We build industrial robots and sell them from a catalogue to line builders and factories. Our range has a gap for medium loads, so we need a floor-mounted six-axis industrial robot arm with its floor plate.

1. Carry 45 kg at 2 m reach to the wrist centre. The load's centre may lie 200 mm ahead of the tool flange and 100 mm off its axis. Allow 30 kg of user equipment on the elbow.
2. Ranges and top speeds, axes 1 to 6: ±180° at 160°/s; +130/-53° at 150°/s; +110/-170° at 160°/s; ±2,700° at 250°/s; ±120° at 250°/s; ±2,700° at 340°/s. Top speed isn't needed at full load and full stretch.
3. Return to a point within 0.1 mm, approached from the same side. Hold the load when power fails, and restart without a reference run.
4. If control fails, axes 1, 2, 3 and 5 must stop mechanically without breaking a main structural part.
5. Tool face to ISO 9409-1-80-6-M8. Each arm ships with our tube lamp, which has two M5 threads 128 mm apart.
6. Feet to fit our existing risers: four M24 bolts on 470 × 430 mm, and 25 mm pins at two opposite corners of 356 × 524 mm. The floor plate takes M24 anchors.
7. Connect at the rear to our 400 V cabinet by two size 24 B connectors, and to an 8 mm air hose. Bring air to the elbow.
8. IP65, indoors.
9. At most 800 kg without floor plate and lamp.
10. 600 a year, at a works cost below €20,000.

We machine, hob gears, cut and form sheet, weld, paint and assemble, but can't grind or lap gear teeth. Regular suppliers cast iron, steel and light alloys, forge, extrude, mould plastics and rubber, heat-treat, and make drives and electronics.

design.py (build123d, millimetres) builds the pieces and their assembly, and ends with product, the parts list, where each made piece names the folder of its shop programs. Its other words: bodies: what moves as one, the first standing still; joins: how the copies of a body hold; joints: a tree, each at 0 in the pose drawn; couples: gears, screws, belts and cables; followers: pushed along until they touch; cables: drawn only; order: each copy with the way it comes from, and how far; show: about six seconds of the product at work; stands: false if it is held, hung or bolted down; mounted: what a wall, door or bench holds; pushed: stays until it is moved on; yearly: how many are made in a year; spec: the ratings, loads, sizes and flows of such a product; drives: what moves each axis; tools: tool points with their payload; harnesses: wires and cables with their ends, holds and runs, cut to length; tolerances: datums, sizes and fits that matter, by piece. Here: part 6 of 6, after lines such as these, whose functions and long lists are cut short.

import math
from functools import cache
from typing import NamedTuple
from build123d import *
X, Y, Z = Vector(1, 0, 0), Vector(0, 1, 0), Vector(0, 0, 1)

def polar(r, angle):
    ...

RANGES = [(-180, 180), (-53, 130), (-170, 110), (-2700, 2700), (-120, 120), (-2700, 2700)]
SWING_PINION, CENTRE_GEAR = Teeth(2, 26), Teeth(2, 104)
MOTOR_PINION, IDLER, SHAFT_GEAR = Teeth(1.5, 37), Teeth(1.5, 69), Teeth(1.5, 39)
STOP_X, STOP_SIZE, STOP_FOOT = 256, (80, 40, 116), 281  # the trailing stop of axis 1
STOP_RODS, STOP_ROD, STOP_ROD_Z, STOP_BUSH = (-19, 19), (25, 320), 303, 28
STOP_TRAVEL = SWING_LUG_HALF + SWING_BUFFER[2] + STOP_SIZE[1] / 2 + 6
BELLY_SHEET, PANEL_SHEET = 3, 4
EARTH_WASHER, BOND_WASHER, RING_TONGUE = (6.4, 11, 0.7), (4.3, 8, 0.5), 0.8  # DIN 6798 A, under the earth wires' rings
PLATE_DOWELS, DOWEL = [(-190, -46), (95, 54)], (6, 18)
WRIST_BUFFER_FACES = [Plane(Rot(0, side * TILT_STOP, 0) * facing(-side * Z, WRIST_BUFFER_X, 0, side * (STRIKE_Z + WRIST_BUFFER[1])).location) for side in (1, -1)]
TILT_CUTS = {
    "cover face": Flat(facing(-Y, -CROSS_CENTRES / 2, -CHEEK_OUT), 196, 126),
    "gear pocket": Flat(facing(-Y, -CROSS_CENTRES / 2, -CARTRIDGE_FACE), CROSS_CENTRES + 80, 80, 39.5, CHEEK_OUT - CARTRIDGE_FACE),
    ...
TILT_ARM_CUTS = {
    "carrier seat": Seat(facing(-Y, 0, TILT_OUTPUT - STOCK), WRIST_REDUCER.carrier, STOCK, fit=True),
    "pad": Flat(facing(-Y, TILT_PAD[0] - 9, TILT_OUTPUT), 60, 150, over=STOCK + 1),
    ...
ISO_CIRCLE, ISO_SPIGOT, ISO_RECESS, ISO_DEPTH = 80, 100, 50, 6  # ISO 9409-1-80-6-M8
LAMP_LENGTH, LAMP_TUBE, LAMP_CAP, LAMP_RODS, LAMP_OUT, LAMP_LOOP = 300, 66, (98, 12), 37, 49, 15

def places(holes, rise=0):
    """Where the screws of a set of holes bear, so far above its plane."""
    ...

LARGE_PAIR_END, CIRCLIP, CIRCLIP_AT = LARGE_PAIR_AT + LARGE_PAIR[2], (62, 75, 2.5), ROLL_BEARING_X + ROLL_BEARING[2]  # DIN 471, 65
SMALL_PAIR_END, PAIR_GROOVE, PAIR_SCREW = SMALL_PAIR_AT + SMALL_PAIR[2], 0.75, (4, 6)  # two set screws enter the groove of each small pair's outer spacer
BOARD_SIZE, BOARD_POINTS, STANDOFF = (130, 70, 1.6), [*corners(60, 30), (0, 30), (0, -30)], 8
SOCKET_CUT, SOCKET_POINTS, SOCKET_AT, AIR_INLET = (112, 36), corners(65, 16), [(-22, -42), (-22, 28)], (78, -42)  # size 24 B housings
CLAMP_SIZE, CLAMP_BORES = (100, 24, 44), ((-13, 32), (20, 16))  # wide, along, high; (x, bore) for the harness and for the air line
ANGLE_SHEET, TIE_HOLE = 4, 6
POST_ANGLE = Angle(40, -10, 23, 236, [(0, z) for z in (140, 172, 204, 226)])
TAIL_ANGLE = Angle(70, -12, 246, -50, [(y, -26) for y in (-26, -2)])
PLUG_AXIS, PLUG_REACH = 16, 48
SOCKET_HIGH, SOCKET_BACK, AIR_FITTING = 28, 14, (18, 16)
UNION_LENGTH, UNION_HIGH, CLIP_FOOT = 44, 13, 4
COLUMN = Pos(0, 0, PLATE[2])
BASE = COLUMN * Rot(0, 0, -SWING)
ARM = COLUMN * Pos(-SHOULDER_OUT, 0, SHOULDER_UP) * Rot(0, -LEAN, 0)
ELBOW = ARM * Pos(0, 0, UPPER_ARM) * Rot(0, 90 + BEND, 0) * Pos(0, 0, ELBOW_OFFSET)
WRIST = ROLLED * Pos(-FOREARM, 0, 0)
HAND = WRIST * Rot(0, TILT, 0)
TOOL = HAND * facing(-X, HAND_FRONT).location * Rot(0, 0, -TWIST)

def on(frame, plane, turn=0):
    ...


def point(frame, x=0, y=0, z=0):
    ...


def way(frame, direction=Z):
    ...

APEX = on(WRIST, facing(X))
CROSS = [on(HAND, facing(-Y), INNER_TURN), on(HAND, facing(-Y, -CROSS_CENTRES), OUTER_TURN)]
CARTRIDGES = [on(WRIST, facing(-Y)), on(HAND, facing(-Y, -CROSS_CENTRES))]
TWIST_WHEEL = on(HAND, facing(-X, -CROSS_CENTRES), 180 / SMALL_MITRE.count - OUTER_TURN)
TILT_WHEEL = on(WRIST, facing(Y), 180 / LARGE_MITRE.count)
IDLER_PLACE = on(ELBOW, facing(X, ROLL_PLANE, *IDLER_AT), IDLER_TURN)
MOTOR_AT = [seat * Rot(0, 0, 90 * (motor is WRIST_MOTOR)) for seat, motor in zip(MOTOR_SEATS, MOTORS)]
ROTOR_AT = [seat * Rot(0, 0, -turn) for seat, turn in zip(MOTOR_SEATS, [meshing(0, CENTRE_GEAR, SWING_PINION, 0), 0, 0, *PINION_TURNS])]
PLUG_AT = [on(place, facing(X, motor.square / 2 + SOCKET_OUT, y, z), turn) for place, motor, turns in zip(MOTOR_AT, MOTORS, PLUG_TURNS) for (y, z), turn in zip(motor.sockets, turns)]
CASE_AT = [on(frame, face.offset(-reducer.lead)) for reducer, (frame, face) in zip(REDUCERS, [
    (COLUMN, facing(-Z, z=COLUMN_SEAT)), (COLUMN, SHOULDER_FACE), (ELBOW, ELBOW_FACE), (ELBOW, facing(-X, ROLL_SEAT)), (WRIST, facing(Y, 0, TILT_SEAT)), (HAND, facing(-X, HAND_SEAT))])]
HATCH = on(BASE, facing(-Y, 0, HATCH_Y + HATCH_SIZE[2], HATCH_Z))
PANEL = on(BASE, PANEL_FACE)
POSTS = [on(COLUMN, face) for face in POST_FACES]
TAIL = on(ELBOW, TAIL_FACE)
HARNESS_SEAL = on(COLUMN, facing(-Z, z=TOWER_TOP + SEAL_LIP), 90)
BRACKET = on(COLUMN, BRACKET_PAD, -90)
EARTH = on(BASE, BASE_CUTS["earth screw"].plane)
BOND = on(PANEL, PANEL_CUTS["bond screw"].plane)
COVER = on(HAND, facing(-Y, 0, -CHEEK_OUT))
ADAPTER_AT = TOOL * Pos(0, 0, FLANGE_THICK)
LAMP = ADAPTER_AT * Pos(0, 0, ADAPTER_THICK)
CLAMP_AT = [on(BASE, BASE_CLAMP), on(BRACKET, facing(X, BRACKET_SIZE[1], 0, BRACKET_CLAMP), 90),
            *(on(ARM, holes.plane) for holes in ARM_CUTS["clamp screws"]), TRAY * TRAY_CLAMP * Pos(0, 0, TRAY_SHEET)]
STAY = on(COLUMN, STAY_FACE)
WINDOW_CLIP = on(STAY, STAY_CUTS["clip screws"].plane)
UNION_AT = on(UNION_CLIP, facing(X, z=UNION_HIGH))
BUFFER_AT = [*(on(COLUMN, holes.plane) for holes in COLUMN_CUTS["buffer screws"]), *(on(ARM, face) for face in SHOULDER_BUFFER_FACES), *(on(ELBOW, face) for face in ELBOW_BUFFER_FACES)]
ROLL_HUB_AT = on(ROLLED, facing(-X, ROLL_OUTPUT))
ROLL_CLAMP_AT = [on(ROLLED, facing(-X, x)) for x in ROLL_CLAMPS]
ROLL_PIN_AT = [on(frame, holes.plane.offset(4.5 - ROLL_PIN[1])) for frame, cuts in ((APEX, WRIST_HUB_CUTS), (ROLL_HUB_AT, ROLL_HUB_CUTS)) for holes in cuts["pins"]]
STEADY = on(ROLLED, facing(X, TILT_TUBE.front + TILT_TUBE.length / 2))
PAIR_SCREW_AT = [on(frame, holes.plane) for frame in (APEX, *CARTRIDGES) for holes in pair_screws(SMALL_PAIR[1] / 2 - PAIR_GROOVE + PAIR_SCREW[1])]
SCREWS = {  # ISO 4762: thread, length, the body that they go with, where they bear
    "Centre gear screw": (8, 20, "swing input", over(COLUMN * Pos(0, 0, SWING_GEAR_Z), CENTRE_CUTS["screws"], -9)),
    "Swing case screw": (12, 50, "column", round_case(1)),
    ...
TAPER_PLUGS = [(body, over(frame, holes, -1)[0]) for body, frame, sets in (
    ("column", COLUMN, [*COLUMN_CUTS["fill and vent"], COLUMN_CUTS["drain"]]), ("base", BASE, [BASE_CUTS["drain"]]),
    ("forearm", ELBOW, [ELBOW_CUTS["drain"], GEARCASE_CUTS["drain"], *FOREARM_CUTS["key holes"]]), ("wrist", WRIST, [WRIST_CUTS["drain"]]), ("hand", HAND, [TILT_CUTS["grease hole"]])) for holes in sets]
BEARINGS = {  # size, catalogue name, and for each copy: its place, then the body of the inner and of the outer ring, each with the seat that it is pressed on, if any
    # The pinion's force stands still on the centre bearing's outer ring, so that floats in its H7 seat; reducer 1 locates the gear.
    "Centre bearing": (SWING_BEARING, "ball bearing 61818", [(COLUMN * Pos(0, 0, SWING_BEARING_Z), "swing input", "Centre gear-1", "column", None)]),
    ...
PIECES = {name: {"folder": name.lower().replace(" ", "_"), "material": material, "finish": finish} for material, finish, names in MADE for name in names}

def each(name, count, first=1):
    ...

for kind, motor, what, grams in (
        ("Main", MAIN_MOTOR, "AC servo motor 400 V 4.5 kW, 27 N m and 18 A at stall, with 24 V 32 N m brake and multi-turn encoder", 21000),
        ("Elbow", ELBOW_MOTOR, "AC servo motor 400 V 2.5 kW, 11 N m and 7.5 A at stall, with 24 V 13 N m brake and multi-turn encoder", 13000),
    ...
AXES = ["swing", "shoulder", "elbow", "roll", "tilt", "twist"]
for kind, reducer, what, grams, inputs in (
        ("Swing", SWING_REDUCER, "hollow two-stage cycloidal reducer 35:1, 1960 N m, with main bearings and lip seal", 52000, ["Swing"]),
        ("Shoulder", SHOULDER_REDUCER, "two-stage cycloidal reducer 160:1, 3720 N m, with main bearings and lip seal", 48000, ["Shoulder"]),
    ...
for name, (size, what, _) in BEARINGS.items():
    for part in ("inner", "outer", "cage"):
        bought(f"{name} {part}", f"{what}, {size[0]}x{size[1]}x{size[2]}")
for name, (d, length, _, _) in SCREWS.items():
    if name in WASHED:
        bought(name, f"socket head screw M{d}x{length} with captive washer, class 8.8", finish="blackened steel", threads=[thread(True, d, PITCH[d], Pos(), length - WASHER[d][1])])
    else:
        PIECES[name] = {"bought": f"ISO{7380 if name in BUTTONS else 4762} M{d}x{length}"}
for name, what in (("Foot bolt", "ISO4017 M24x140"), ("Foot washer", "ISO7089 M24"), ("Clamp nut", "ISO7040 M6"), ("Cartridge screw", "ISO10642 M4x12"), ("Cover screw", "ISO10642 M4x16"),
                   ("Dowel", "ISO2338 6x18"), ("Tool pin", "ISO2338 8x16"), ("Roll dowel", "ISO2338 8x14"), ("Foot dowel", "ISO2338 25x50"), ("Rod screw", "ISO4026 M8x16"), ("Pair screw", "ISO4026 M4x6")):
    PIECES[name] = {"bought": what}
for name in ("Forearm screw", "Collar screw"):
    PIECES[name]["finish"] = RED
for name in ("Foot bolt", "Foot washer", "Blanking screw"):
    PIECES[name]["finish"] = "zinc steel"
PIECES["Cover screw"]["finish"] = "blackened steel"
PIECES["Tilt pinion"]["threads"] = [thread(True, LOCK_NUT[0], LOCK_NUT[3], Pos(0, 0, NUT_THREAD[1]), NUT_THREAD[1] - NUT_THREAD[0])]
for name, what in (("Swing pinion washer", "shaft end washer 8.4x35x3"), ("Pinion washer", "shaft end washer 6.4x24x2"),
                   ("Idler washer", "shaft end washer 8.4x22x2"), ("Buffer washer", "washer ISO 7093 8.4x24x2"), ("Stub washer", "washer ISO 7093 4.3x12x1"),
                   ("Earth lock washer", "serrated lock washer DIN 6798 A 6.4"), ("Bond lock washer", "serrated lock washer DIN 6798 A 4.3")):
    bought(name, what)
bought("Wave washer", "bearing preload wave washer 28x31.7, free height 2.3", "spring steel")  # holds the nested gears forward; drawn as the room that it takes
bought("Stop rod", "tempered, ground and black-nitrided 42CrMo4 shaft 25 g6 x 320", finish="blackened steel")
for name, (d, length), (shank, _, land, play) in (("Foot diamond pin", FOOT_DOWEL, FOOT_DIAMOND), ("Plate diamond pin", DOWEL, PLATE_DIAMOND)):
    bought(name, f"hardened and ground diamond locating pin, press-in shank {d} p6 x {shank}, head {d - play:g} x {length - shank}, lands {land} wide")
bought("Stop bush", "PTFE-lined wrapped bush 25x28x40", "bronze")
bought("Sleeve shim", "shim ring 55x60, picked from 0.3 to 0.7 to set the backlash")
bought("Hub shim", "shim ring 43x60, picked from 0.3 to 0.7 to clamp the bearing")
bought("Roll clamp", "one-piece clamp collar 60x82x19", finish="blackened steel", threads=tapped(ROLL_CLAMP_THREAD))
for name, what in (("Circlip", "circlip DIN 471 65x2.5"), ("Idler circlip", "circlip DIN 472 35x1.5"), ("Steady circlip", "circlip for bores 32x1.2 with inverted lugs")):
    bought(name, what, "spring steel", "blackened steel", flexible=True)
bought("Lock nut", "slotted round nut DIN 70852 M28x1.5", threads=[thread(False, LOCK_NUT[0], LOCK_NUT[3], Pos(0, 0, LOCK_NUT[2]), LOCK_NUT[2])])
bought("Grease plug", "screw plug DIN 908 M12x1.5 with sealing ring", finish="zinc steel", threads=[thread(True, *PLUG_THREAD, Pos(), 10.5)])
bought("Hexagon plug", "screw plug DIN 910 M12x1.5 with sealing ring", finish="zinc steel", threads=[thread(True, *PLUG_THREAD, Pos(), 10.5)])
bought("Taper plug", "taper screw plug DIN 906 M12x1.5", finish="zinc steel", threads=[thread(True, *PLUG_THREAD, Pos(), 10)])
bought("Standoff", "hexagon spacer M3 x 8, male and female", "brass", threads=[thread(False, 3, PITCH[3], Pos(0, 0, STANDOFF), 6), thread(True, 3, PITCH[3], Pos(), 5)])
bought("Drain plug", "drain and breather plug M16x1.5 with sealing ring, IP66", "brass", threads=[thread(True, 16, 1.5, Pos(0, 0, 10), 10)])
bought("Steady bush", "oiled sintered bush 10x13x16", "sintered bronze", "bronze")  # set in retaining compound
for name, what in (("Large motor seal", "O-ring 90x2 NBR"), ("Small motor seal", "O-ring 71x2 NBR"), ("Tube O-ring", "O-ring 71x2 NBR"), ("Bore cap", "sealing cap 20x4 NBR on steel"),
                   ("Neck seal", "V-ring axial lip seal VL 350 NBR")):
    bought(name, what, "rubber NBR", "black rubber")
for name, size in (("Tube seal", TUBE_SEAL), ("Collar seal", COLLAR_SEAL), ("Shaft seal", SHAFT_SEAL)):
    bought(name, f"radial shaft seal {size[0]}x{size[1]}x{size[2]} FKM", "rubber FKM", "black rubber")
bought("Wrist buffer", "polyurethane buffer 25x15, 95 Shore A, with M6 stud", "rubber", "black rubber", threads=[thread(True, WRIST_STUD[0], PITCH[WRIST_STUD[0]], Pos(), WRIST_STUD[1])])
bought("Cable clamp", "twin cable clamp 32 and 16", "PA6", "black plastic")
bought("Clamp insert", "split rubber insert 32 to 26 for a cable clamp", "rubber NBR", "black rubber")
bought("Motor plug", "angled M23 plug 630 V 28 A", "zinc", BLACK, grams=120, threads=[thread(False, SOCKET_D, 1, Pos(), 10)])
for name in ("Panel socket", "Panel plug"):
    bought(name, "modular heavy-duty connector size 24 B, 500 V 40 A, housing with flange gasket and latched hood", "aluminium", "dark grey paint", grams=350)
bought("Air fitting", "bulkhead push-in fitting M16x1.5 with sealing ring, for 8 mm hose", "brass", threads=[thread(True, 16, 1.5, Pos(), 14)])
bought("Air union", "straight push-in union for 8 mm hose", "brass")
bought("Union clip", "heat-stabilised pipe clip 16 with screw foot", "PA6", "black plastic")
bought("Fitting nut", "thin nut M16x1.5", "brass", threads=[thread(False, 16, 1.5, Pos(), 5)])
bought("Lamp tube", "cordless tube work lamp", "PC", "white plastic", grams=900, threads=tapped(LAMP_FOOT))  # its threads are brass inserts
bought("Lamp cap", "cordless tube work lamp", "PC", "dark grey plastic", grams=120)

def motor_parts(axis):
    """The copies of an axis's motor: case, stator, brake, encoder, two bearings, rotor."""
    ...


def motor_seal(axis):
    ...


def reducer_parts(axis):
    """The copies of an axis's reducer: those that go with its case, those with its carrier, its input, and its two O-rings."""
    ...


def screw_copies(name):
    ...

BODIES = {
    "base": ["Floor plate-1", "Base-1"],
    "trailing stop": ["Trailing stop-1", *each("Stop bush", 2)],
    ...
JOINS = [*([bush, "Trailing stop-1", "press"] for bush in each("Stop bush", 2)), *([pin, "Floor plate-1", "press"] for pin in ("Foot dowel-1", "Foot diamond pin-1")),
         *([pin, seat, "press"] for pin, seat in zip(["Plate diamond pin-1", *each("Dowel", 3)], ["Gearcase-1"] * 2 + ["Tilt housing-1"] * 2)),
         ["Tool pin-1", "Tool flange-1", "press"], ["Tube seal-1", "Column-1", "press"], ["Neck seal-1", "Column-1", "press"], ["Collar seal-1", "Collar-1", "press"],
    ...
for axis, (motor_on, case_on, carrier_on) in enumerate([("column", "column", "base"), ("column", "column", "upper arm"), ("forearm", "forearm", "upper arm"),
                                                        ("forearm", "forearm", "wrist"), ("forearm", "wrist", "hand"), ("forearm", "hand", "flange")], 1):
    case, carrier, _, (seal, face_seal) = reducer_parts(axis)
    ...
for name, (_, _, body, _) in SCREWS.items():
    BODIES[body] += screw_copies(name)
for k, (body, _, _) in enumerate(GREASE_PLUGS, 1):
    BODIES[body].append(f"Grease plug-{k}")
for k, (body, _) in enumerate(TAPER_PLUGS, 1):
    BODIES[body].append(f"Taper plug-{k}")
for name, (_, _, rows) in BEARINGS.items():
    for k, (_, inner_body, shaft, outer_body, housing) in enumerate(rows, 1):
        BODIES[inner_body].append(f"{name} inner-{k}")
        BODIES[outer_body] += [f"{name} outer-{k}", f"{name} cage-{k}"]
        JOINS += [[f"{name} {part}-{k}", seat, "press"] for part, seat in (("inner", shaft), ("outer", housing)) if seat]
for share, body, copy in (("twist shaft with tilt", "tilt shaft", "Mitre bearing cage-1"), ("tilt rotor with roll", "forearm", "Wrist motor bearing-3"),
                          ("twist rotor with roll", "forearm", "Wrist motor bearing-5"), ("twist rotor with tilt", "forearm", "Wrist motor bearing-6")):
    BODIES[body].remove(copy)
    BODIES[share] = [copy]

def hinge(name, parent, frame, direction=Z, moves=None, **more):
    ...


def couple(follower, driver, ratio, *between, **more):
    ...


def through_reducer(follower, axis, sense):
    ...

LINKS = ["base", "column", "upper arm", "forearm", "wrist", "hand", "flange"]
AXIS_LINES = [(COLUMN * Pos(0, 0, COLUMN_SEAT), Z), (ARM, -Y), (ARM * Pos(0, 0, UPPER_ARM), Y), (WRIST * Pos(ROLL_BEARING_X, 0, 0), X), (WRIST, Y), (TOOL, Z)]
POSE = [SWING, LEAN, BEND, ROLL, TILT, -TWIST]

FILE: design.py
JOINTS = [
    *(hinge(name, parent, *line, moves=link, range=[low - drawn, high - drawn]) for name, parent, link, line, drawn, (low, high) in zip(AXES, LINKS, LINKS[1:], AXIS_LINES, POSE, RANGES)),
    {"name": "trailing stop", "type": "slide", "on": "base", "moves": "trailing stop", "at": point(BASE, STOP_X, 0, STOP_ROD_Z), "axis": way(BASE, Y), "range": [-STOP_TRAVEL, STOP_TRAVEL]},
    hinge("swing input", "column", CASE_AT[0]), hinge("swing rotor", "column", ROTOR_AT[0]),
    hinge("shoulder rotor", "column", ROTOR_AT[1]), hinge("elbow rotor", "forearm", ROTOR_AT[2]),
    hinge("roll input", "forearm", CASE_AT[3], -Z), hinge("idler", "forearm", IDLER_PLACE), hinge("roll rotor", "forearm", ROTOR_AT[3], -Z),
    hinge("tilt input", "wrist", CASE_AT[4]), hinge("tilt shaft", "wrist", APEX * Pos(0, 0, LARGE_PAIR_END)),
    hinge("tilt rotor with roll", "forearm", ROTOR_AT[4], -Z), hinge("tilt rotor", "tilt rotor with roll", ROTOR_AT[4], -Z),
    hinge("twist input", "hand", CASE_AT[5]), hinge("outer cross shaft", "hand", CROSS[1] * Pos(0, 0, SMALL_PAIR_END)), hinge("inner cross shaft", "hand", CROSS[0] * Pos(0, 0, SMALL_PAIR_END)),
    hinge("twist shaft with tilt", "wrist", APEX * Pos(0, 0, SMALL_PAIR_END)), hinge("twist shaft", "twist shaft with tilt", APEX * Pos(0, 0, SMALL_PAIR_END)),
    hinge("twist rotor with roll", "forearm", ROTOR_AT[5], -Z), hinge("twist rotor with tilt", "twist rotor with roll", ROTOR_AT[5], -Z), hinge("twist rotor", "twist rotor with tilt", ROTOR_AT[5], -Z),
]
FIRST_PAIR = -SHAFT_GEAR.count / MOTOR_PINION.count
COUPLES = [
    through_reducer("swing input", 1, 1), couple("swing rotor", "swing input", -CENTRE_GEAR.count / SWING_PINION.count, "Swing pinion-1", "Centre gear-1"),
    through_reducer("shoulder rotor", 2, -1), through_reducer("elbow rotor", 3, -1),
    through_reducer("roll input", 4, -1), couple("idler", "roll input", -SHAFT_GEAR.count / IDLER.count, "Idler-1", "Roll gear-1"),
    couple("roll rotor", "idler", -IDLER.count / MOTOR_PINION.count, "Long pinion-1", "Idler-1"),
    through_reducer("tilt input", 5, -1), couple("tilt shaft", "tilt input", -1, "Tilt pinion-1", "Tilt wheel-1"),
    couple("tilt rotor", "tilt shaft", FIRST_PAIR, "Long pinion-2", "Tilt gear-1"), couple("tilt rotor with roll", "roll", FIRST_PAIR, "Long pinion-2", "Tilt gear-1"),
    through_reducer("twist input", 6, -1), couple("outer cross shaft", "twist input", -1, "Twist mitre-3", "Twist mitre-4"),
    couple("inner cross shaft", "outer cross shaft", -1, "Cross gear-1", "Cross gear-2"),
    couple("twist shaft", "inner cross shaft", -1, "Twist mitre-1", "Twist mitre-2"), couple("twist shaft with tilt", "tilt", 1, "Twist mitre-1", "Twist mitre-2"),
    couple("twist rotor", "twist shaft", FIRST_PAIR, "Short pinion-1", "Twist gear-1"), couple("twist rotor with tilt", "twist shaft with tilt", FIRST_PAIR, "Short pinion-1", "Twist gear-1"),
    couple("twist rotor with roll", "roll", FIRST_PAIR, "Short pinion-1", "Twist gear-1"),
]
# At the joint: the motor's stall torque x ratio x 0.8 (0.75 in the wrist), or the reducer's rating if that is less.
# Stretched out, with 45 kg 235 mm off the flange and 40 kg on the elbow, the shoulder holds 2990 N m, the elbow 960, and axes 4 and 5 190.
RATINGS = [(1960, 4900, 160), (3450, 8600, 150), (1230, 3100, 160), (220, 550, 250), (220, 550, 250), (120, 240, 340)]
DRIVES = [{"joint": name, "by": [motor_parts(axis)[1], motor_parts(axis)[-1]], "rated": rated, "peak": peak, "speed": speed, "brake": True, **({"with": AXES[axis - 2]} if axis > 4 else {})}
          for axis, (name, (rated, peak, speed)) in enumerate(zip(AXES, RATINGS), 1)]


# ================================================================ order of assembly

def put(names, frame=None, direction=Z, travel=300, **more):
    names = screw_copies(names) if isinstance(names, str) and names in SCREWS else [names] if isinstance(names, str) else names
    return {"put": names, **({"from": way(frame, direction), "travel": travel} if frame else {}), **more}


def built(name, steps, frame, direction=Z, travel=400):
    """A group that is built aside, and the step that puts it in."""
    return [{"group": name, "steps": steps}, put(f"@{name}", frame, direction, travel)]


def bearing_in(name, k, direction):
    return put([f"{name} {part}-{k}" for part in ("inner", "outer", "cage")], BEARINGS[name][2][k - 1][0], direction, 200)


def reducer_in(axis, *steps):
    case, carrier, shaft, (seal, face_seal) = reducer_parts(axis)
    return [*built(f"reducer {axis}", [put([*case, *carrier, shaft]), put(seal, CASE_AT[axis - 1], -Z, 120), put(face_seal, CASE_AT[axis - 1]), *steps], CASE_AT[axis - 1]),
            put(f"{AXES[axis - 1].title()} case screw", CASE_AT[axis - 1])]


def motor_in(axis, *on_shaft):
    frame = MOTOR_AT[axis - 1]
    return built(f"motor {axis}", [put(motor_parts(axis)), *(put(name, frame, Z, 150) for name in (motor_seal(axis), *on_shaft))], frame, -Z, 600)


def mitre_with_bearing(k, frame, *more):
    return built(f"mitre {k}", [put(f"Twist mitre-{k}"), bearing_in("Mitre bearing", k, Z), *more], frame, -Z, 150) + [put(f"Pair screw-{n}", PAIR_SCREW_AT[n - 1], Z, 40) for n in (2 * k - 1, 2 * k)]


def cartridge_in(k):
    frame = CARTRIDGES[k - 1]
    return [put(f"Shim-{k}", frame), *built(f"cartridge {k}", [put(f"Cartridge-{k}"), *mitre_with_bearing(k + 1, frame)], frame), put(each("Cartridge screw", 4, 4 * k - 3), frame)]


def sideways(name, axis_frame, lift):
    """Screws with little room over their heads come in from the side."""
    return [put([copy], path=[way(frame, Z * lift), way(axis_frame, Vector(*point(axis_frame.inverse() * frame)[:2]) * 3)]) for copy, frame in zip(screw_copies(name), SCREWS[name][3])]


def plugs_in(*numbers):
    return [put(f"Taper plug-{k}", TAPER_PLUGS[k - 1][1], Z, 30) for k in numbers]


def pins_in(*numbers):
    return [put(f"Roll dowel-{k}", ROLL_PIN_AT[k - 1], Z, 40) for k in numbers]

def buffer_on(k, block, screw):
    return [put(name, BUFFER_AT[k - 1], Z, 60) for name in (block, f"Buffer washer-{k}", screw)]


def clamp_on(k, screw, nuts):
    frame = CLAMP_AT[k - 1]
    return [put(f"Cable clamp-{k}", frame), put(screw, frame), put(each("Clamp nut", 2, nuts), frame, -Z, 100)]


TURNTABLE_STEPS = [put("Column-1"), put("Cable tower-1", COLUMN), put("Tube seal-1", COLUMN, -Z), put("Neck seal-1", COLUMN, -Z),
                   *reducer_in(1, *built("centre gear", [put("Centre gear-1"), bearing_in("Centre bearing", 1, Z)], COLUMN), put("Centre gear screw", COLUMN))]
BELLY_STEPS = [put("Belly plate-1"), put("Drain plug-1", BASE, -Z), put("Fitting nut-2", BASE)]
HATCH_STEPS = [put("Hatch-1"), put(each("Standoff", len(BOARD_POINTS)), HATCH), put("Position board-1", HATCH), put("Board screw", HATCH)]
PEDESTAL_STEPS = [
    put("Base-1"), *built("stop", [put("Trailing stop-1"), put(each("Stop bush", 2), BASE, -Y)], BASE), put(each("Stop rod", 2), BASE, Y, 500), put(each("Rod screw", 2), BASE),
    *built("turntable", TURNTABLE_STEPS, BASE), put("Swing carrier screw", BASE, -Z),
    *built("tube", [put("Cable tube-1"), put("Tube O-ring-1", BASE)], BASE, -Z, 500), put("Tube screw", BASE, -Z), *plugs_in(4)]
PANEL_STEPS = [put("Connector plate-1"), put("Air fitting-1", PANEL), put("Fitting nut-1", PANEL, -Z),
               *(put([f"Panel socket-{k}", f"Panel plug-{k}"], PANEL) for k in (1, 2)), put("Socket screw", PANEL), put("Bond lock washer-1", BOND), put("Bond screw", BOND)]
PINION_STEPS = [put("Tilt pinion-1"), *mitre_with_bearing(1, APEX, *(put(name, APEX) for name in ("Coupling hub-1", "Stub washer-5", "Coupling screw", "Coupling-1"))),
                put("Pinion sleeve-1", APEX), bearing_in("Pinion bearing", 1, Z), put("Lock nut-1", APEX)]
ROLL_TUBE_STEPS = [put("Roll tube-1"), *built("steady", [put("Steady ring-1"), bearing_in("Steady bearing", 1, -Z), put("Steady circlip-1", STEADY, -Z)], APEX)]
HAND_STEPS = [
    put("Tilt housing-1"), bearing_in("Cheek bearing", 1, -Z), *cartridge_in(2),
    *reducer_in(6, put("Twist mitre-4", TWIST_WHEEL, -Z), put("Stub washer-4", TWIST_WHEEL), put("Twist wheel screw", TWIST_WHEEL)), put(each("Dowel", 2, 2), HAND, Y), *plugs_in(10)]
WRIST_STEPS = [
    put("Wrist body-1"), put("Sleeve shim-1", APEX), *built("pinions", PINION_STEPS, APEX), put("Hub shim-1", APEX),
    *built("wrist hub", [put("Wrist hub-1"), *pins_in(1, 2), put("Shaft seal-1", APEX)], APEX), put("Wrist hub screw", APEX), *plugs_in(9),
    *built("collar", [put("Collar-1"), put("Collar seal-1", APEX, -Z), bearing_in("Collar bearing", 1, Z)], APEX), put("Circlip-1", APEX),
    *(put(f"Wrist buffer-{k}", on(WRIST, face), Z, 40) for k, face in enumerate(WRIST_BUFFER_FACES, 1)),
    *cartridge_in(1), *reducer_in(5, put("Tilt wheel-1", TILT_WHEEL, -Z), put("Stub washer-1", TILT_WHEEL), put("Tilt wheel screw", TILT_WHEEL)),
    *built("hand", HAND_STEPS, HAND, -Y), put("Tilt arm-1", HAND, Y), put("Tilt arm screw", HAND, Y), put("Grease plug-5", HAND, Y),
    *(put(name, COVER) for name in ("Cross gear-1", "Cross gear-2", each("Stub washer", 2, 2), "Inner cross screw", "Outer cross screw", "Wrist gasket-1", "Wrist cover-1", each("Cover screw", 6))),
    *built("tool flange", [put("Tool flange-1"), put("Tool pin-1", TOOL)], TOOL), put("Flange screw", TOOL), put("Bore cap-1", TOOL), *built("roll tube", ROLL_TUBE_STEPS, APEX)]
FOREARM_STEPS = [
    put("Forearm-1"), *built("wrist", WRIST_STEPS, ELBOW, -X, 650), *sideways("Collar screw", APEX, 28),
    *(step for k in (2, 1) for step in built(f"roll clamp {k}", [put(f"Roll clamp-{k}"), put(f"Roll clamp screw-{k}", ROLL_CLAMP_AT[k - 1], Y, 60)], APEX))]
# The faces of gearcase, motor plate, forearm, collar, wrist hub, cartridges and arm covers go together with liquid flange sealant, which is no piece
ORDER = [
    # the base stands on a frame, open from below
    *PEDESTAL_STEPS, *buffer_on(1, "Swing buffer-1", "Swing buffer screw-1"), *buffer_on(2, "Swing buffer-2", "Swing buffer screw-2"),
    *built("bracket", [put("Shoulder bracket-1"), *clamp_on(2, "Column clamp screw", 1)], BRACKET), put("Bracket screw", BRACKET, Z, 60),
    *motor_in(1, "Swing pinion-1", "Swing pinion washer-1", "Swing pinion screw"), put("Swing motor screw", COLUMN, Z, 600), *plugs_in(1, 2),
    *(put(names, frame) for k, frame in enumerate(POSTS, 1) for names in (f"Cable post-{k}", each("Post screw", 2, 2 * k - 1))),
    *built("stay", [put("Window stay-1"), put("Union clip-2", WINDOW_CLIP), put("Window clip screw", WINDOW_CLIP)], STAY), put("Stay screw", STAY),
    # shoulder
    *reducer_in(2), put("Upper arm-1", ARM, Y), put("Shoulder carrier screw", ARM, Y), *motor_in(2), put("Shoulder motor screw", ARM, -Y), put("Hexagon plug-1", ARM, -Y), *plugs_in(3),
    *buffer_on(3, "Arm buffer-1", "Shoulder buffer screw-1"), *buffer_on(4, "Arm buffer-2", "Shoulder buffer screw-2"),
    # elbow
    *built("elbow", [put("Elbow housing-1"), *buffer_on(5, "Arm buffer-3", "Elbow buffer screw-1"), *buffer_on(6, "Elbow buffer-1", "Elbow buffer screw-2"), *plugs_in(5),
                     put("Blanking screw", ELBOW, -Y, 40), *reducer_in(3)], ARM, -Y),
    put("Elbow carrier screw", ARM, Y), *motor_in(3), put("Elbow motor screw", ARM, -Y),
    *(put(name, ARM, Y) for name in (each("Grease plug", 2), ["Hub cover-1", "Head cover-1"], "Arm cover screw", each("Cable clamp", 2, 3), "Arm clamp screw")),
    # forearm and wrist: the roll clamps are tightened last, through their plugs, and the inner shafts go in from behind, led by the seals and the steady
    *reducer_in(4), *built("roll hub", [put("Roll hub-1"), put("Shaft seal-2", ROLL_HUB_AT)], ROLL_HUB_AT), put("Roll hub screw", ROLL_HUB_AT), *pins_in(3, 4),
    *built("forearm", FOREARM_STEPS, ELBOW, -X), *sideways("Forearm screw", APEX, 50), *plugs_in(7, 8),
    *built("tilt tube", [put("Tilt tube-1"), put("Steady bush-1", ELBOW, -X, 450)], ELBOW, X, 850), put("Twist rod-1", ELBOW, X, 900),
    # wrist gears and motors
    *built("gearcase", [put("Gearcase-1"), put(["Dowel-1", "Plate diamond pin-1"], ELBOW, X), *plugs_in(6)], ELBOW, X), put("Gearcase screw", ELBOW, X), put("Roll gear-1", ELBOW, X),
    put("Idler pin-1", ELBOW, X), *built("idler", [put("Idler-1"), bearing_in("Idler bearing", 1, Z), put("Idler circlip-1", IDLER_PLACE)], ELBOW, X),
    put("Idler washer-1", ELBOW, X), put("Idler screw", ELBOW, X),
    *built("tilt gear", [put("Tilt gear-1"), bearing_in("Tilt gear bearing", 1, -Z)], ELBOW, X),
    *built("twist gear", [put("Twist gear-1"), bearing_in("Twist gear bearing", 1, -Z), bearing_in("Plate bearing", 1, Z)], ELBOW, X),
    *built("motor plate", [put("Motor plate-1"), put("Wave washer-1", ELBOW, -X)], ELBOW, X), put("Short plate screw", ELBOW, X), put("Long plate screw", ELBOW, X),
    *motor_in(4, "Long pinion-1", "Pinion washer-1", "Roll pinion screw"), *motor_in(5, "Long pinion-2", "Pinion washer-2", "Tilt pinion screw"),
    *motor_in(6, "Short pinion-1", "Pinion washer-3", "Twist pinion screw"), put("Wrist motor screw", ELBOW, X), put("Grease plug-3", ELBOW, -Y), put("Grease plug-4", ELBOW),
    # what holds the lines, then the lines, then the base's three covers
    *(put(name, TAIL) for name in ("Tail bracket-1", "Tail screw", "Union clip-1", "Clip screw")), put("Air union-1", UNION_AT),
    *built("tray", [put("Tray-1"), *clamp_on(5, "Tray clamp screw", 3)], ELBOW), put("Tray screw", ELBOW),
    put("Harness seal-1", COLUMN), put("Earth lock washer-1", BASE, -Z), *(put(f"Motor plug-{k}", frame, Z, 20) for k, frame in enumerate(PLUG_AT[:-1], 1)),
    put("Motor plug-12", path=[way(PLUG_AT[-1], Z * 45), way(ELBOW, X * 200)]),
    *built("base clamp", [put("Cable clamp-1"), put("Clamp insert-1", CLAMP_AT[0], Y, 100)], CLAMP_AT[0]), put("Base clamp screw", CLAMP_AT[0]), put("Earth screw", BASE, -Z),
    put("Panel gasket-1", PANEL), *built("panel", PANEL_STEPS, PANEL), put("Panel screw", PANEL),
    put("Hatch gasket-1", HATCH, -Z), *built("hatch", HATCH_STEPS, HATCH, -Z), put("Hatch screw", HATCH, -Z),
    put("Belly gasket-1", BASE, -Z), *built("belly", BELLY_STEPS, BASE, -Z), put("Belly screw", BASE, -Z),
    *built("floor plate", [put("Floor plate-1"), put(["Foot dowel-1", "Foot diamond pin-1"], BASE)], BASE, -Z), put(each("Foot washer", 4), BASE, Z, 160), put(each("Foot bolt", 4), BASE, Z, 160),
    # tool
    put("Adapter-1", TOOL), put("Adapter screw", TOOL), put(["Lamp tube-1", *each("Lamp cap", 2)], TOOL), *sideways("Lamp screw", TOOL, 22),
]


# ================================================================ wiring
# Supply rails, all from the cabinet through the two sockets at the base:
#   six motor lines, 3 x 400 V: 12 A to motor 1 on 2.5 mm2, 18 A to motor 2 on 4 mm2 PTFE, 7.5 A to motor 3 on 1.5 mm2, 2.4 A to motors 4 to 6 on 0.75 mm2;
#   2.5 times as much for the half second of speeding up
#   six brake outputs, 24 V: 1 A each on axes 1 to 3, 0.5 A on axes 4 to 6; they reach each motor by its power plug
#   5 V, 0.6 A to the position board, which fuses it and passes it to the six encoders with their data pairs
#   the turn counters' supply, 0.1 mA each at the most: 3.9 V from the 5 V, or 3.3 V from the board's cell while the cabinet is off
# The cabinet reads CELL_OK, 5 V while that cell is good, and asks for a new cell when it is low; the cell is changed with the cabinet on.
# Each motor line is one sheathed, screened servo cable with its brake pair: the plug's gland seals on its jacket, and its screen is clamped to the shells of plug and socket.
# The three thick ones lose their jackets under the tower's seal, so that their cores twist singly inside the base; there the earthed copper braid screens them.
# The encoder screens pass through the board to the cabinet's earth. The power socket's two earth terminals go to the base and to the connector plate.
# The harness takes the half turn of axis 1 between the base's clamp and the tower's seal; its wires and cables are torsion types for 250 degrees a metre and more.
# Each encoder also reports its winding's temperature. The stop circuit lies in the cabinet: it cuts the drives and the brake supply,
# and the brakes close by spring. The cabinet also fuses the motor and brake lines. Like any arm of its size it works behind a guard.

def bore_of(k, air=False):
    return CLAMP_AT[k - 1] * Pos(CLAMP_BORES[air][0], 0, CLAMP_SIZE[2] / 2)


def clamped(k, air=False):
    return {"by": f"Cable clamp-{k}", "at": point(bore_of(k, air)), "along": way(CLAMP_AT[k - 1], Y)}


def sealed(air=False):
    return {"by": "Harness seal-1", "at": point(HARNESS_SEAL, CLAMP_BORES[air][0], 0, CLAMP_SIZE[1] / 2), "along": way(COLUMN)}


def tied(copy, frame, at, along):
    return {"tie": copy, "at": point(frame, *at), "along": way(frame, Vector(along).normalized())}


def on_post(k, r, high, slope=0):
    return tied(f"Cable post-{k}", POSTS[k - 1], (POST_ANGLE.face - ANGLE_SHEET - r, 0, high), (0, 1, slope))


def motor_end(axis, power):
    k = 2 * axis - 1 + power
    return {"on": motor_parts(axis)[0], "drawn": f"Motor plug-{k}", "by": "M23 6" if power else "M23 12", "at": point(PLUG_AT[k - 1], PLUG_REACH, 0, PLUG_AXIS),
            "out": way(PLUG_AT[k - 1], X), "fitted_in_place": True, "keyed": "by the length of its branch and a numbered sleeve"}


def panel_end(k, pins, amps):
    return {"on": "Connector plate-1", "drawn": f"Panel socket-{k}", "by": f"heavy-duty {pins}", "amps": amps, "at": point(PANEL, *SOCKET_AT[k - 1], PANEL_SHEET - SOCKET_BACK),
            "out": way(PANEL, -Z), "fitted_in_place": True}


def led(frame, *spots):
    return [point(frame, *spot) for spot in spots]


def run(cover, *via):
    return {"via": list(via), "cover": cover}


MOTOR_LINES = [(2.5, 11, 12, 1), (4, 12.5, 18, 1), (1.5, 9.1, 7.5, 1), *[(0.75, 7.7, 2.4, 0.5)] * 3]  # mm2, across the jacket, the motor's amps, the brake's amps
STRIPPED = (1, 2, 3)


def motor_cores(axis):
    """Net, pin of the power socket, pin of the motor's plug, mm2, colour, amps."""
    mm2, _, motor, brake = MOTOR_LINES[axis - 1]
    return [(f"{net}{axis}" if net != "PE" else net, str(6 * axis - 6 + pin), str(pin), *core)
            for pin, (net, *core) in enumerate([("U", mm2, "brown", motor), ("V", mm2, "black", motor), ("PE", mm2, "green-yellow", 0),
                                                ("BRAKE", 0.5, "red", brake), ("RETURN", 0.5, "blue", brake), ("W", mm2, "grey", motor)], 1)]


MOTOR_CABLES = [{"kind": f"4x{mm2} screened {'PTFE ' * (mm2 == 4)}torsion robot cable 1000 V with brake pair", "d": d, "from": "jackets" if axis in STRIPPED else "power", "to": f"p{axis}",
                 "cores": [[net, socket, plug, f"{colour} {size} mm2", amps] for net, socket, plug, size, colour, amps in motor_cores(axis)]}
                for axis, (mm2, d, _, _) in enumerate(MOTOR_LINES, 1)]
MOTOR_WIRES = [[net, f"power.{socket}", f"jackets.{socket}", f"{size} mm2 {'PTFE ' * (size == 4)}flex 600 V {colour}", amps]
               for axis in STRIPPED for net, socket, _, size, colour, amps in motor_cores(axis)]
ENCODER_CABLES = [{"kind": "6x0.14 screened twisted-pair torsion robot cable", "d": 5, "from": f"j{axis}", "to": f"s{axis}",
                   "cores": [[net, str(pin), str(pin), colour, amps] for pin, (net, colour, amps) in enumerate(
                       [("+5VE", "red", 0.1), ("GND", "black", 0.1), (f"D{axis}P", "blue", 0.02), (f"D{axis}N", "white", 0.02), ("VBAT", "brown", 0.0001), ("GND", "grey", 0.0001),
                        ("SCREEN", "screen", 0)], 1)]}
                  for axis in range(1, 7)]
TRUNK_NETS = ["+5V", *(f"D{axis}P" for axis in range(1, 7)), "SCREEN", "GND", *(f"D{axis}N" for axis in range(1, 7)), "CELL_OK"]
CONDUIT, AIR_CONDUIT = "conduit 26", "blue conduit 12"
LAID = "Cable clamp-1"
HARNESSES = [
    {"name": "Arm", "after": LAID,
     "ends": {"power": panel_end(1, 46, 40),  # 40 A modules for motors 1 and 2, 16 A modules for the rest
              **{f"j{axis}": {"board": "Position board-1", "ref": f"J{axis}", "keyed": "by a numbered sleeve", "after": "Position board-1"} for axis in range(1, 7)},
              **{f"{'sp'[power]}{axis}": motor_end(axis, power) for axis in range(1, 7) for power in (0, 1)},
              "jackets": {"body": "column", "by": "strip", "at": point(HARNESS_SEAL, CLAMP_BORES[0][0], 0, CLAMP_SIZE[1] + 16), "along": way(COLUMN)},
              "earth": {"on": "Earth screw-1", "by": "ring M6", "at": point(EARTH, z=EARTH_WASHER[2]), "out": way(EARTH, X), "row": way(EARTH)},
              "bond": {"on": "Bond screw-1", "by": "ring M4", "at": point(BOND, z=BOND_WASHER[2]), "out": way(BOND, -Y), "row": way(BOND)}},
     "holds": {"c1": {**clamped(1), "by": "Clamp insert-1"}, **{f"c{k}": clamped(k) for k in range(2, 6)}, "seal": sealed(),
               "board": {"at": point(BASE, 120, 150, 128), "along": way(BASE, X)},
               "cuff": {"at": point(COLUMN, 10, -50, 722), "along": way(COLUMN, Vector(0.5, -0.85, -0.1).normalized())},
               "tail": tied("Tail bracket-1", TAIL, (TAIL_ANGLE.face + 14, -14, TAIL_ANGLE.ties[0][1]), Z), "rear": on_post(2, 8, 188), "front": on_post(1, 16, 188, 0.6),
               "window": {"by": "Union clip-2", "at": point(WINDOW_CLIP, z=UNION_HIGH), "along": way(WINDOW_CLIP, X)},
               "side": {"at": point(COLUMN, -215, -218, 520), "along": way(COLUMN, X)}},
     "runs": [run("braid", "power", 250, "c1"), ["power", 330, "earth"], ["power", 180, "bond"], *([f"j{axis}", 265 - 17 * axis, "board"] for axis in range(1, 7)),
              run("braid", "board", 325, *led(BASE, (235, 118, 125), (268, 62, 104)), "c1"),
              run("braid", "c1", 692, *led(BASE, (30, 12, 100), (0, 10, 200), (0, 10, 430)), "jackets", 28, "seal"),
              run("braid", "seal", 345, *led(COLUMN, (-8, 45, 722), (10, 112, 712), (60, 122, 640)), "rear"), ["rear", 130, "s1"], ["rear", 165, "p1"],
              run("braid", "seal", 345, *led(COLUMN, (-20, 36, 730), (-100, 52, 740), (-140, 20, 684)), "window", 252, *led(COLUMN, (-124, -160, 542), (-158, -206, 522)), "side"),
              ["side", 195, "s2"], ["side", 138, "p2"],
              run("sleeve", "seal", 110, "cuff"),
              run(CONDUIT, "cuff", 195, "front", 920, *led(COLUMN, (315, -70, 545), (355, 60, 524), (220, 215, 510), (20, 270, 506)), "c2"),
              run(CONDUIT, "c2", 745, *led(COLUMN, (-300, 270, 560), (-410, 265, 740)), "c3", 272, "c4"),
              run(CONDUIT, "c4", 880, *led(ELBOW, (70, 280, -270), (55, 305, -125), (-40, 255, 15), (-85, 135, 105)), "c5"),
              run("sleeve", "c5", 368, *led(ELBOW, (40, -4, 134), (140, -2, 128), (220, 10, 120), (270, 22, 92)), "tail"),
              *(["tail", length, f"s{axis}"] for axis, length in enumerate((338, 234, 146, 147), 3)),
              *(["tail", length, f"p{axis}"] for axis, length in enumerate((368, 254, 150, 143), 3))],
     "wires": [*MOTOR_WIRES, ["PE", "power.46", "earth.1", "4 mm2 flex green-yellow"], ["PE", "power.45", "bond.1", "4 mm2 flex green-yellow"]],
     "cables": MOTOR_CABLES + ENCODER_CABLES},
    {"name": "Signals", "after": LAID,
     "ends": {"socket": panel_end(2, 24, 10), "trunk": {"board": "Position board-1", "ref": "J7", "after": "Position board-1"}},
     "runs": [["trunk", 560, *led(BASE, (50, 160, 178), (130, 85, 178), (240, 45, 190)), "socket"]],
     "cables": [{"kind": "16x0.25 screened twisted-pair cable", "d": 9, "from": "trunk", "to": "socket",
                 "cores": [[net, str(pin), str(pin), "screen" if net == "SCREEN" else "white" if pin > 8 else "brown", 0.6 if pin % 8 == 1 else 0.02] for pin, net in enumerate(TRUNK_NETS, 1)]}]},
    {"name": "Air", "after": LAID,
     "ends": {"inlet": {"on": "Air fitting-1", "by": "fitting", "at": point(PANEL, *AIR_INLET, PANEL_SHEET - AIR_FITTING[0]), "out": way(PANEL, -Z), "after": "Air fitting-1"},
              "outlet": {"on": "Air union-1", "by": "fitting", "at": point(UNION_AT, z=UNION_LENGTH / 2), "out": way(UNION_AT)}},
     "holds": {**{f"c{k}": clamped(k, True) for k in range(1, 6)}, "seal": sealed(True), "front": on_post(1, 8, 218, 0.6)},
     "runs": [run(AIR_CONDUIT, "inlet", 250, "c1", 710, *led(BASE, (30, -20, 100), (0, -20, 200), (0, -20, 430)), "seal"),
              run(AIR_CONDUIT, "seal", 310, *led(COLUMN, (-20, -60, 705), (20, -112, 712)), "front"),
              run(AIR_CONDUIT, "front", 880, *led(COLUMN, (275, -65, 580), (315, 70, 560), (215, 250, 530), (20, 304, 506)), "c2"),
              run(AIR_CONDUIT, "c2", 700, *led(COLUMN, (-290, 302, 570), (-380, 290, 750)), "c3", 246, "c4"),
              run(AIR_CONDUIT, "c4", 885, *led(ELBOW, (95, 285, -285), (70, 320, -120), (-55, 270, 25), (-112, 130, 108)), "c5", 425, *led(ELBOW, (20, -36, 128), (110, -55, 100), (200, -32, 86), (214, 45, 86)), "outlet")],
     "cables": [{"kind": "blue PU hose 8x6", "d": 8, "from": "inlet", "to": "outlet"}]},
]


def coiled(body, start, end, r, turns):
    """Quarter turns of a coil between two points of the elbow's frame; it begins at its top."""
    axis = Plane(start, Y.cross(Vector(end) - Vector(start)), Vector(end) - Vector(start))
    pitch = math.dist(start, end) / turns
    return [[body, point(on(ELBOW, axis), x, y, pitch * k / 4), way(on(ELBOW, axis), Vector(y, -x, pitch / 2 / math.pi).normalized())]
            for k in range(4 * turns) for x, y in [polar(r, -90 * k)]]


# The user's coiled air hose hangs from the union along the forearm's far side; its shut coupler is parked on the lamp. His spare wire lies coiled on the tray.
# While the hose is on, he keeps axes 4 and 6 within half a turn. Its ties and its coupler aren't drawn
HOSE_LEAD = [((-20, 95, 78), (-1, 0.2, -0.1)), ((-180, 111, 15), (-0.8, 0, -0.6))]
SPARE_LOOP = [((-60, 0, 218), (-0.4, 0, 0.9)), ((-135, 0, 296), (-1, 0, 0)), ((-152, 0, 218), (0.5, 0, -0.85)), ((-126, 0, 180), (0.6, 0, -0.8)),
              ((-88, 0, 160), (1, 0, 0)), ((-68, 0, 184), (0.3, 0, 1)), ((-44, 0, 196), (1, 0, -0.1)), ((-20, 0, 172), (0.3, 0, -1))]
LOOSE_LINES = [
    {"d": 8, "finish": "#e8821e plastic", "through": [
        ["forearm", point(UNION_AT, z=-UNION_LENGTH / 2), way(ELBOW, -X)], *(["forearm", point(ELBOW, *at), way(ELBOW, Vector(heading))] for at, heading in HOSE_LEAD),
        *coiled("forearm", (-270, 85, -92), (-775, 85, -92), 54, 12), *coiled("wrist", (-800, 170, -65), (-875, 170, 85), 36, 4),
        ["flange", point(LAMP, 0, -(LAMP_LENGTH + LAMP_CAP[1]) / 2, LAMP_OUT - LAMP_CAP[0] / 2), way(LAMP)]]},
    {"d": 3, "finish": "black rubber", "through": [
        *coiled("forearm", (-108, -16, 153), (-108, -16, 167), 45, 4), *(["forearm", point(ELBOW, *at), way(ELBOW, Vector(heading))] for at, heading in SPARE_LOOP)]}]

# The tilt arm's two dowels stand close together, and their holes are reamed in one set-up in each piece.
DOWEL_POSITION = 0.02
TOLERANCES = {name: {"features": [{"at": point(place), "d": DOWEL[0], "size": "H7", "position": DOWEL_POSITION} for place in places(cuts["dowels"], -DOWEL[1] / 4)]}
              for name, cuts in (("Tilt housing", TILT_CUTS), ("Tilt arm", TILT_ARM_CUTS))}

ROBOT_KG, PLATE_KG, TOOL_KG = 680, 246, 2

product = {
    "name": "Six-axis industrial robot arm, 45 kg at 2 m",
    "yearly": 600,
    "pieces": PIECES,
    "bodies": BODIES,
    "joins": JOINS,
    "joints": JOINTS,
    "couples": COUPLES,
    # The column's buffers push the block along its rods, either way; at an ear it stops axis 1, 1.3 degrees past its range.
    # The buffer then gives up to 39 mm. A blow at full speed may bend the rods, which are renewed; they fold at 115 kN, and the column's lug stays elastic to 150. Nothing brings the block back
    "followers": [{"joint": "trailing stop", "between": ["Trailing stop-1", *each("Swing buffer", 2)], "pushed": True}],
    "drives": DRIVES,
    "tools": [{"on": "Tool flange-1", "at": point(ADAPTER_AT), "payload_kg": 45}],
    "harnesses": HARNESSES,
    "cables": LOOSE_LINES,
    "order": ORDER,
    "tolerances": TOLERANCES,
    "show": [{"move": {"swing": -70, "shoulder": -25, "elbow": 35, "roll": 60, "tilt": -50, "twist": 60}, "seconds": 1.5},
             {"move": {"swing": 115, "shoulder": 10, "elbow": 50, "roll": -60, "tilt": 30, "twist": -60}, "seconds": 2.5},
             {"move": {"swing": 40, "shoulder": 25, "elbow": 20, "roll": 20, "tilt": -95, "twist": 0}, "seconds": 1.3},
             {"move": dict.fromkeys(AXES, 0), "seconds": 1.2}],
    "stands": False,  # its plate is anchored to the floor by the user, with six M24 anchors
    "mounted": ["Floor plate-1"],
    "spec": {"grams": 1000 * (ROBOT_KG + PLATE_KG + TOOL_KG), "volts": 400, "ip": 65, "mates": [["Tool flange-1", f"PCD {ISO_CIRCLE}"]]},
}
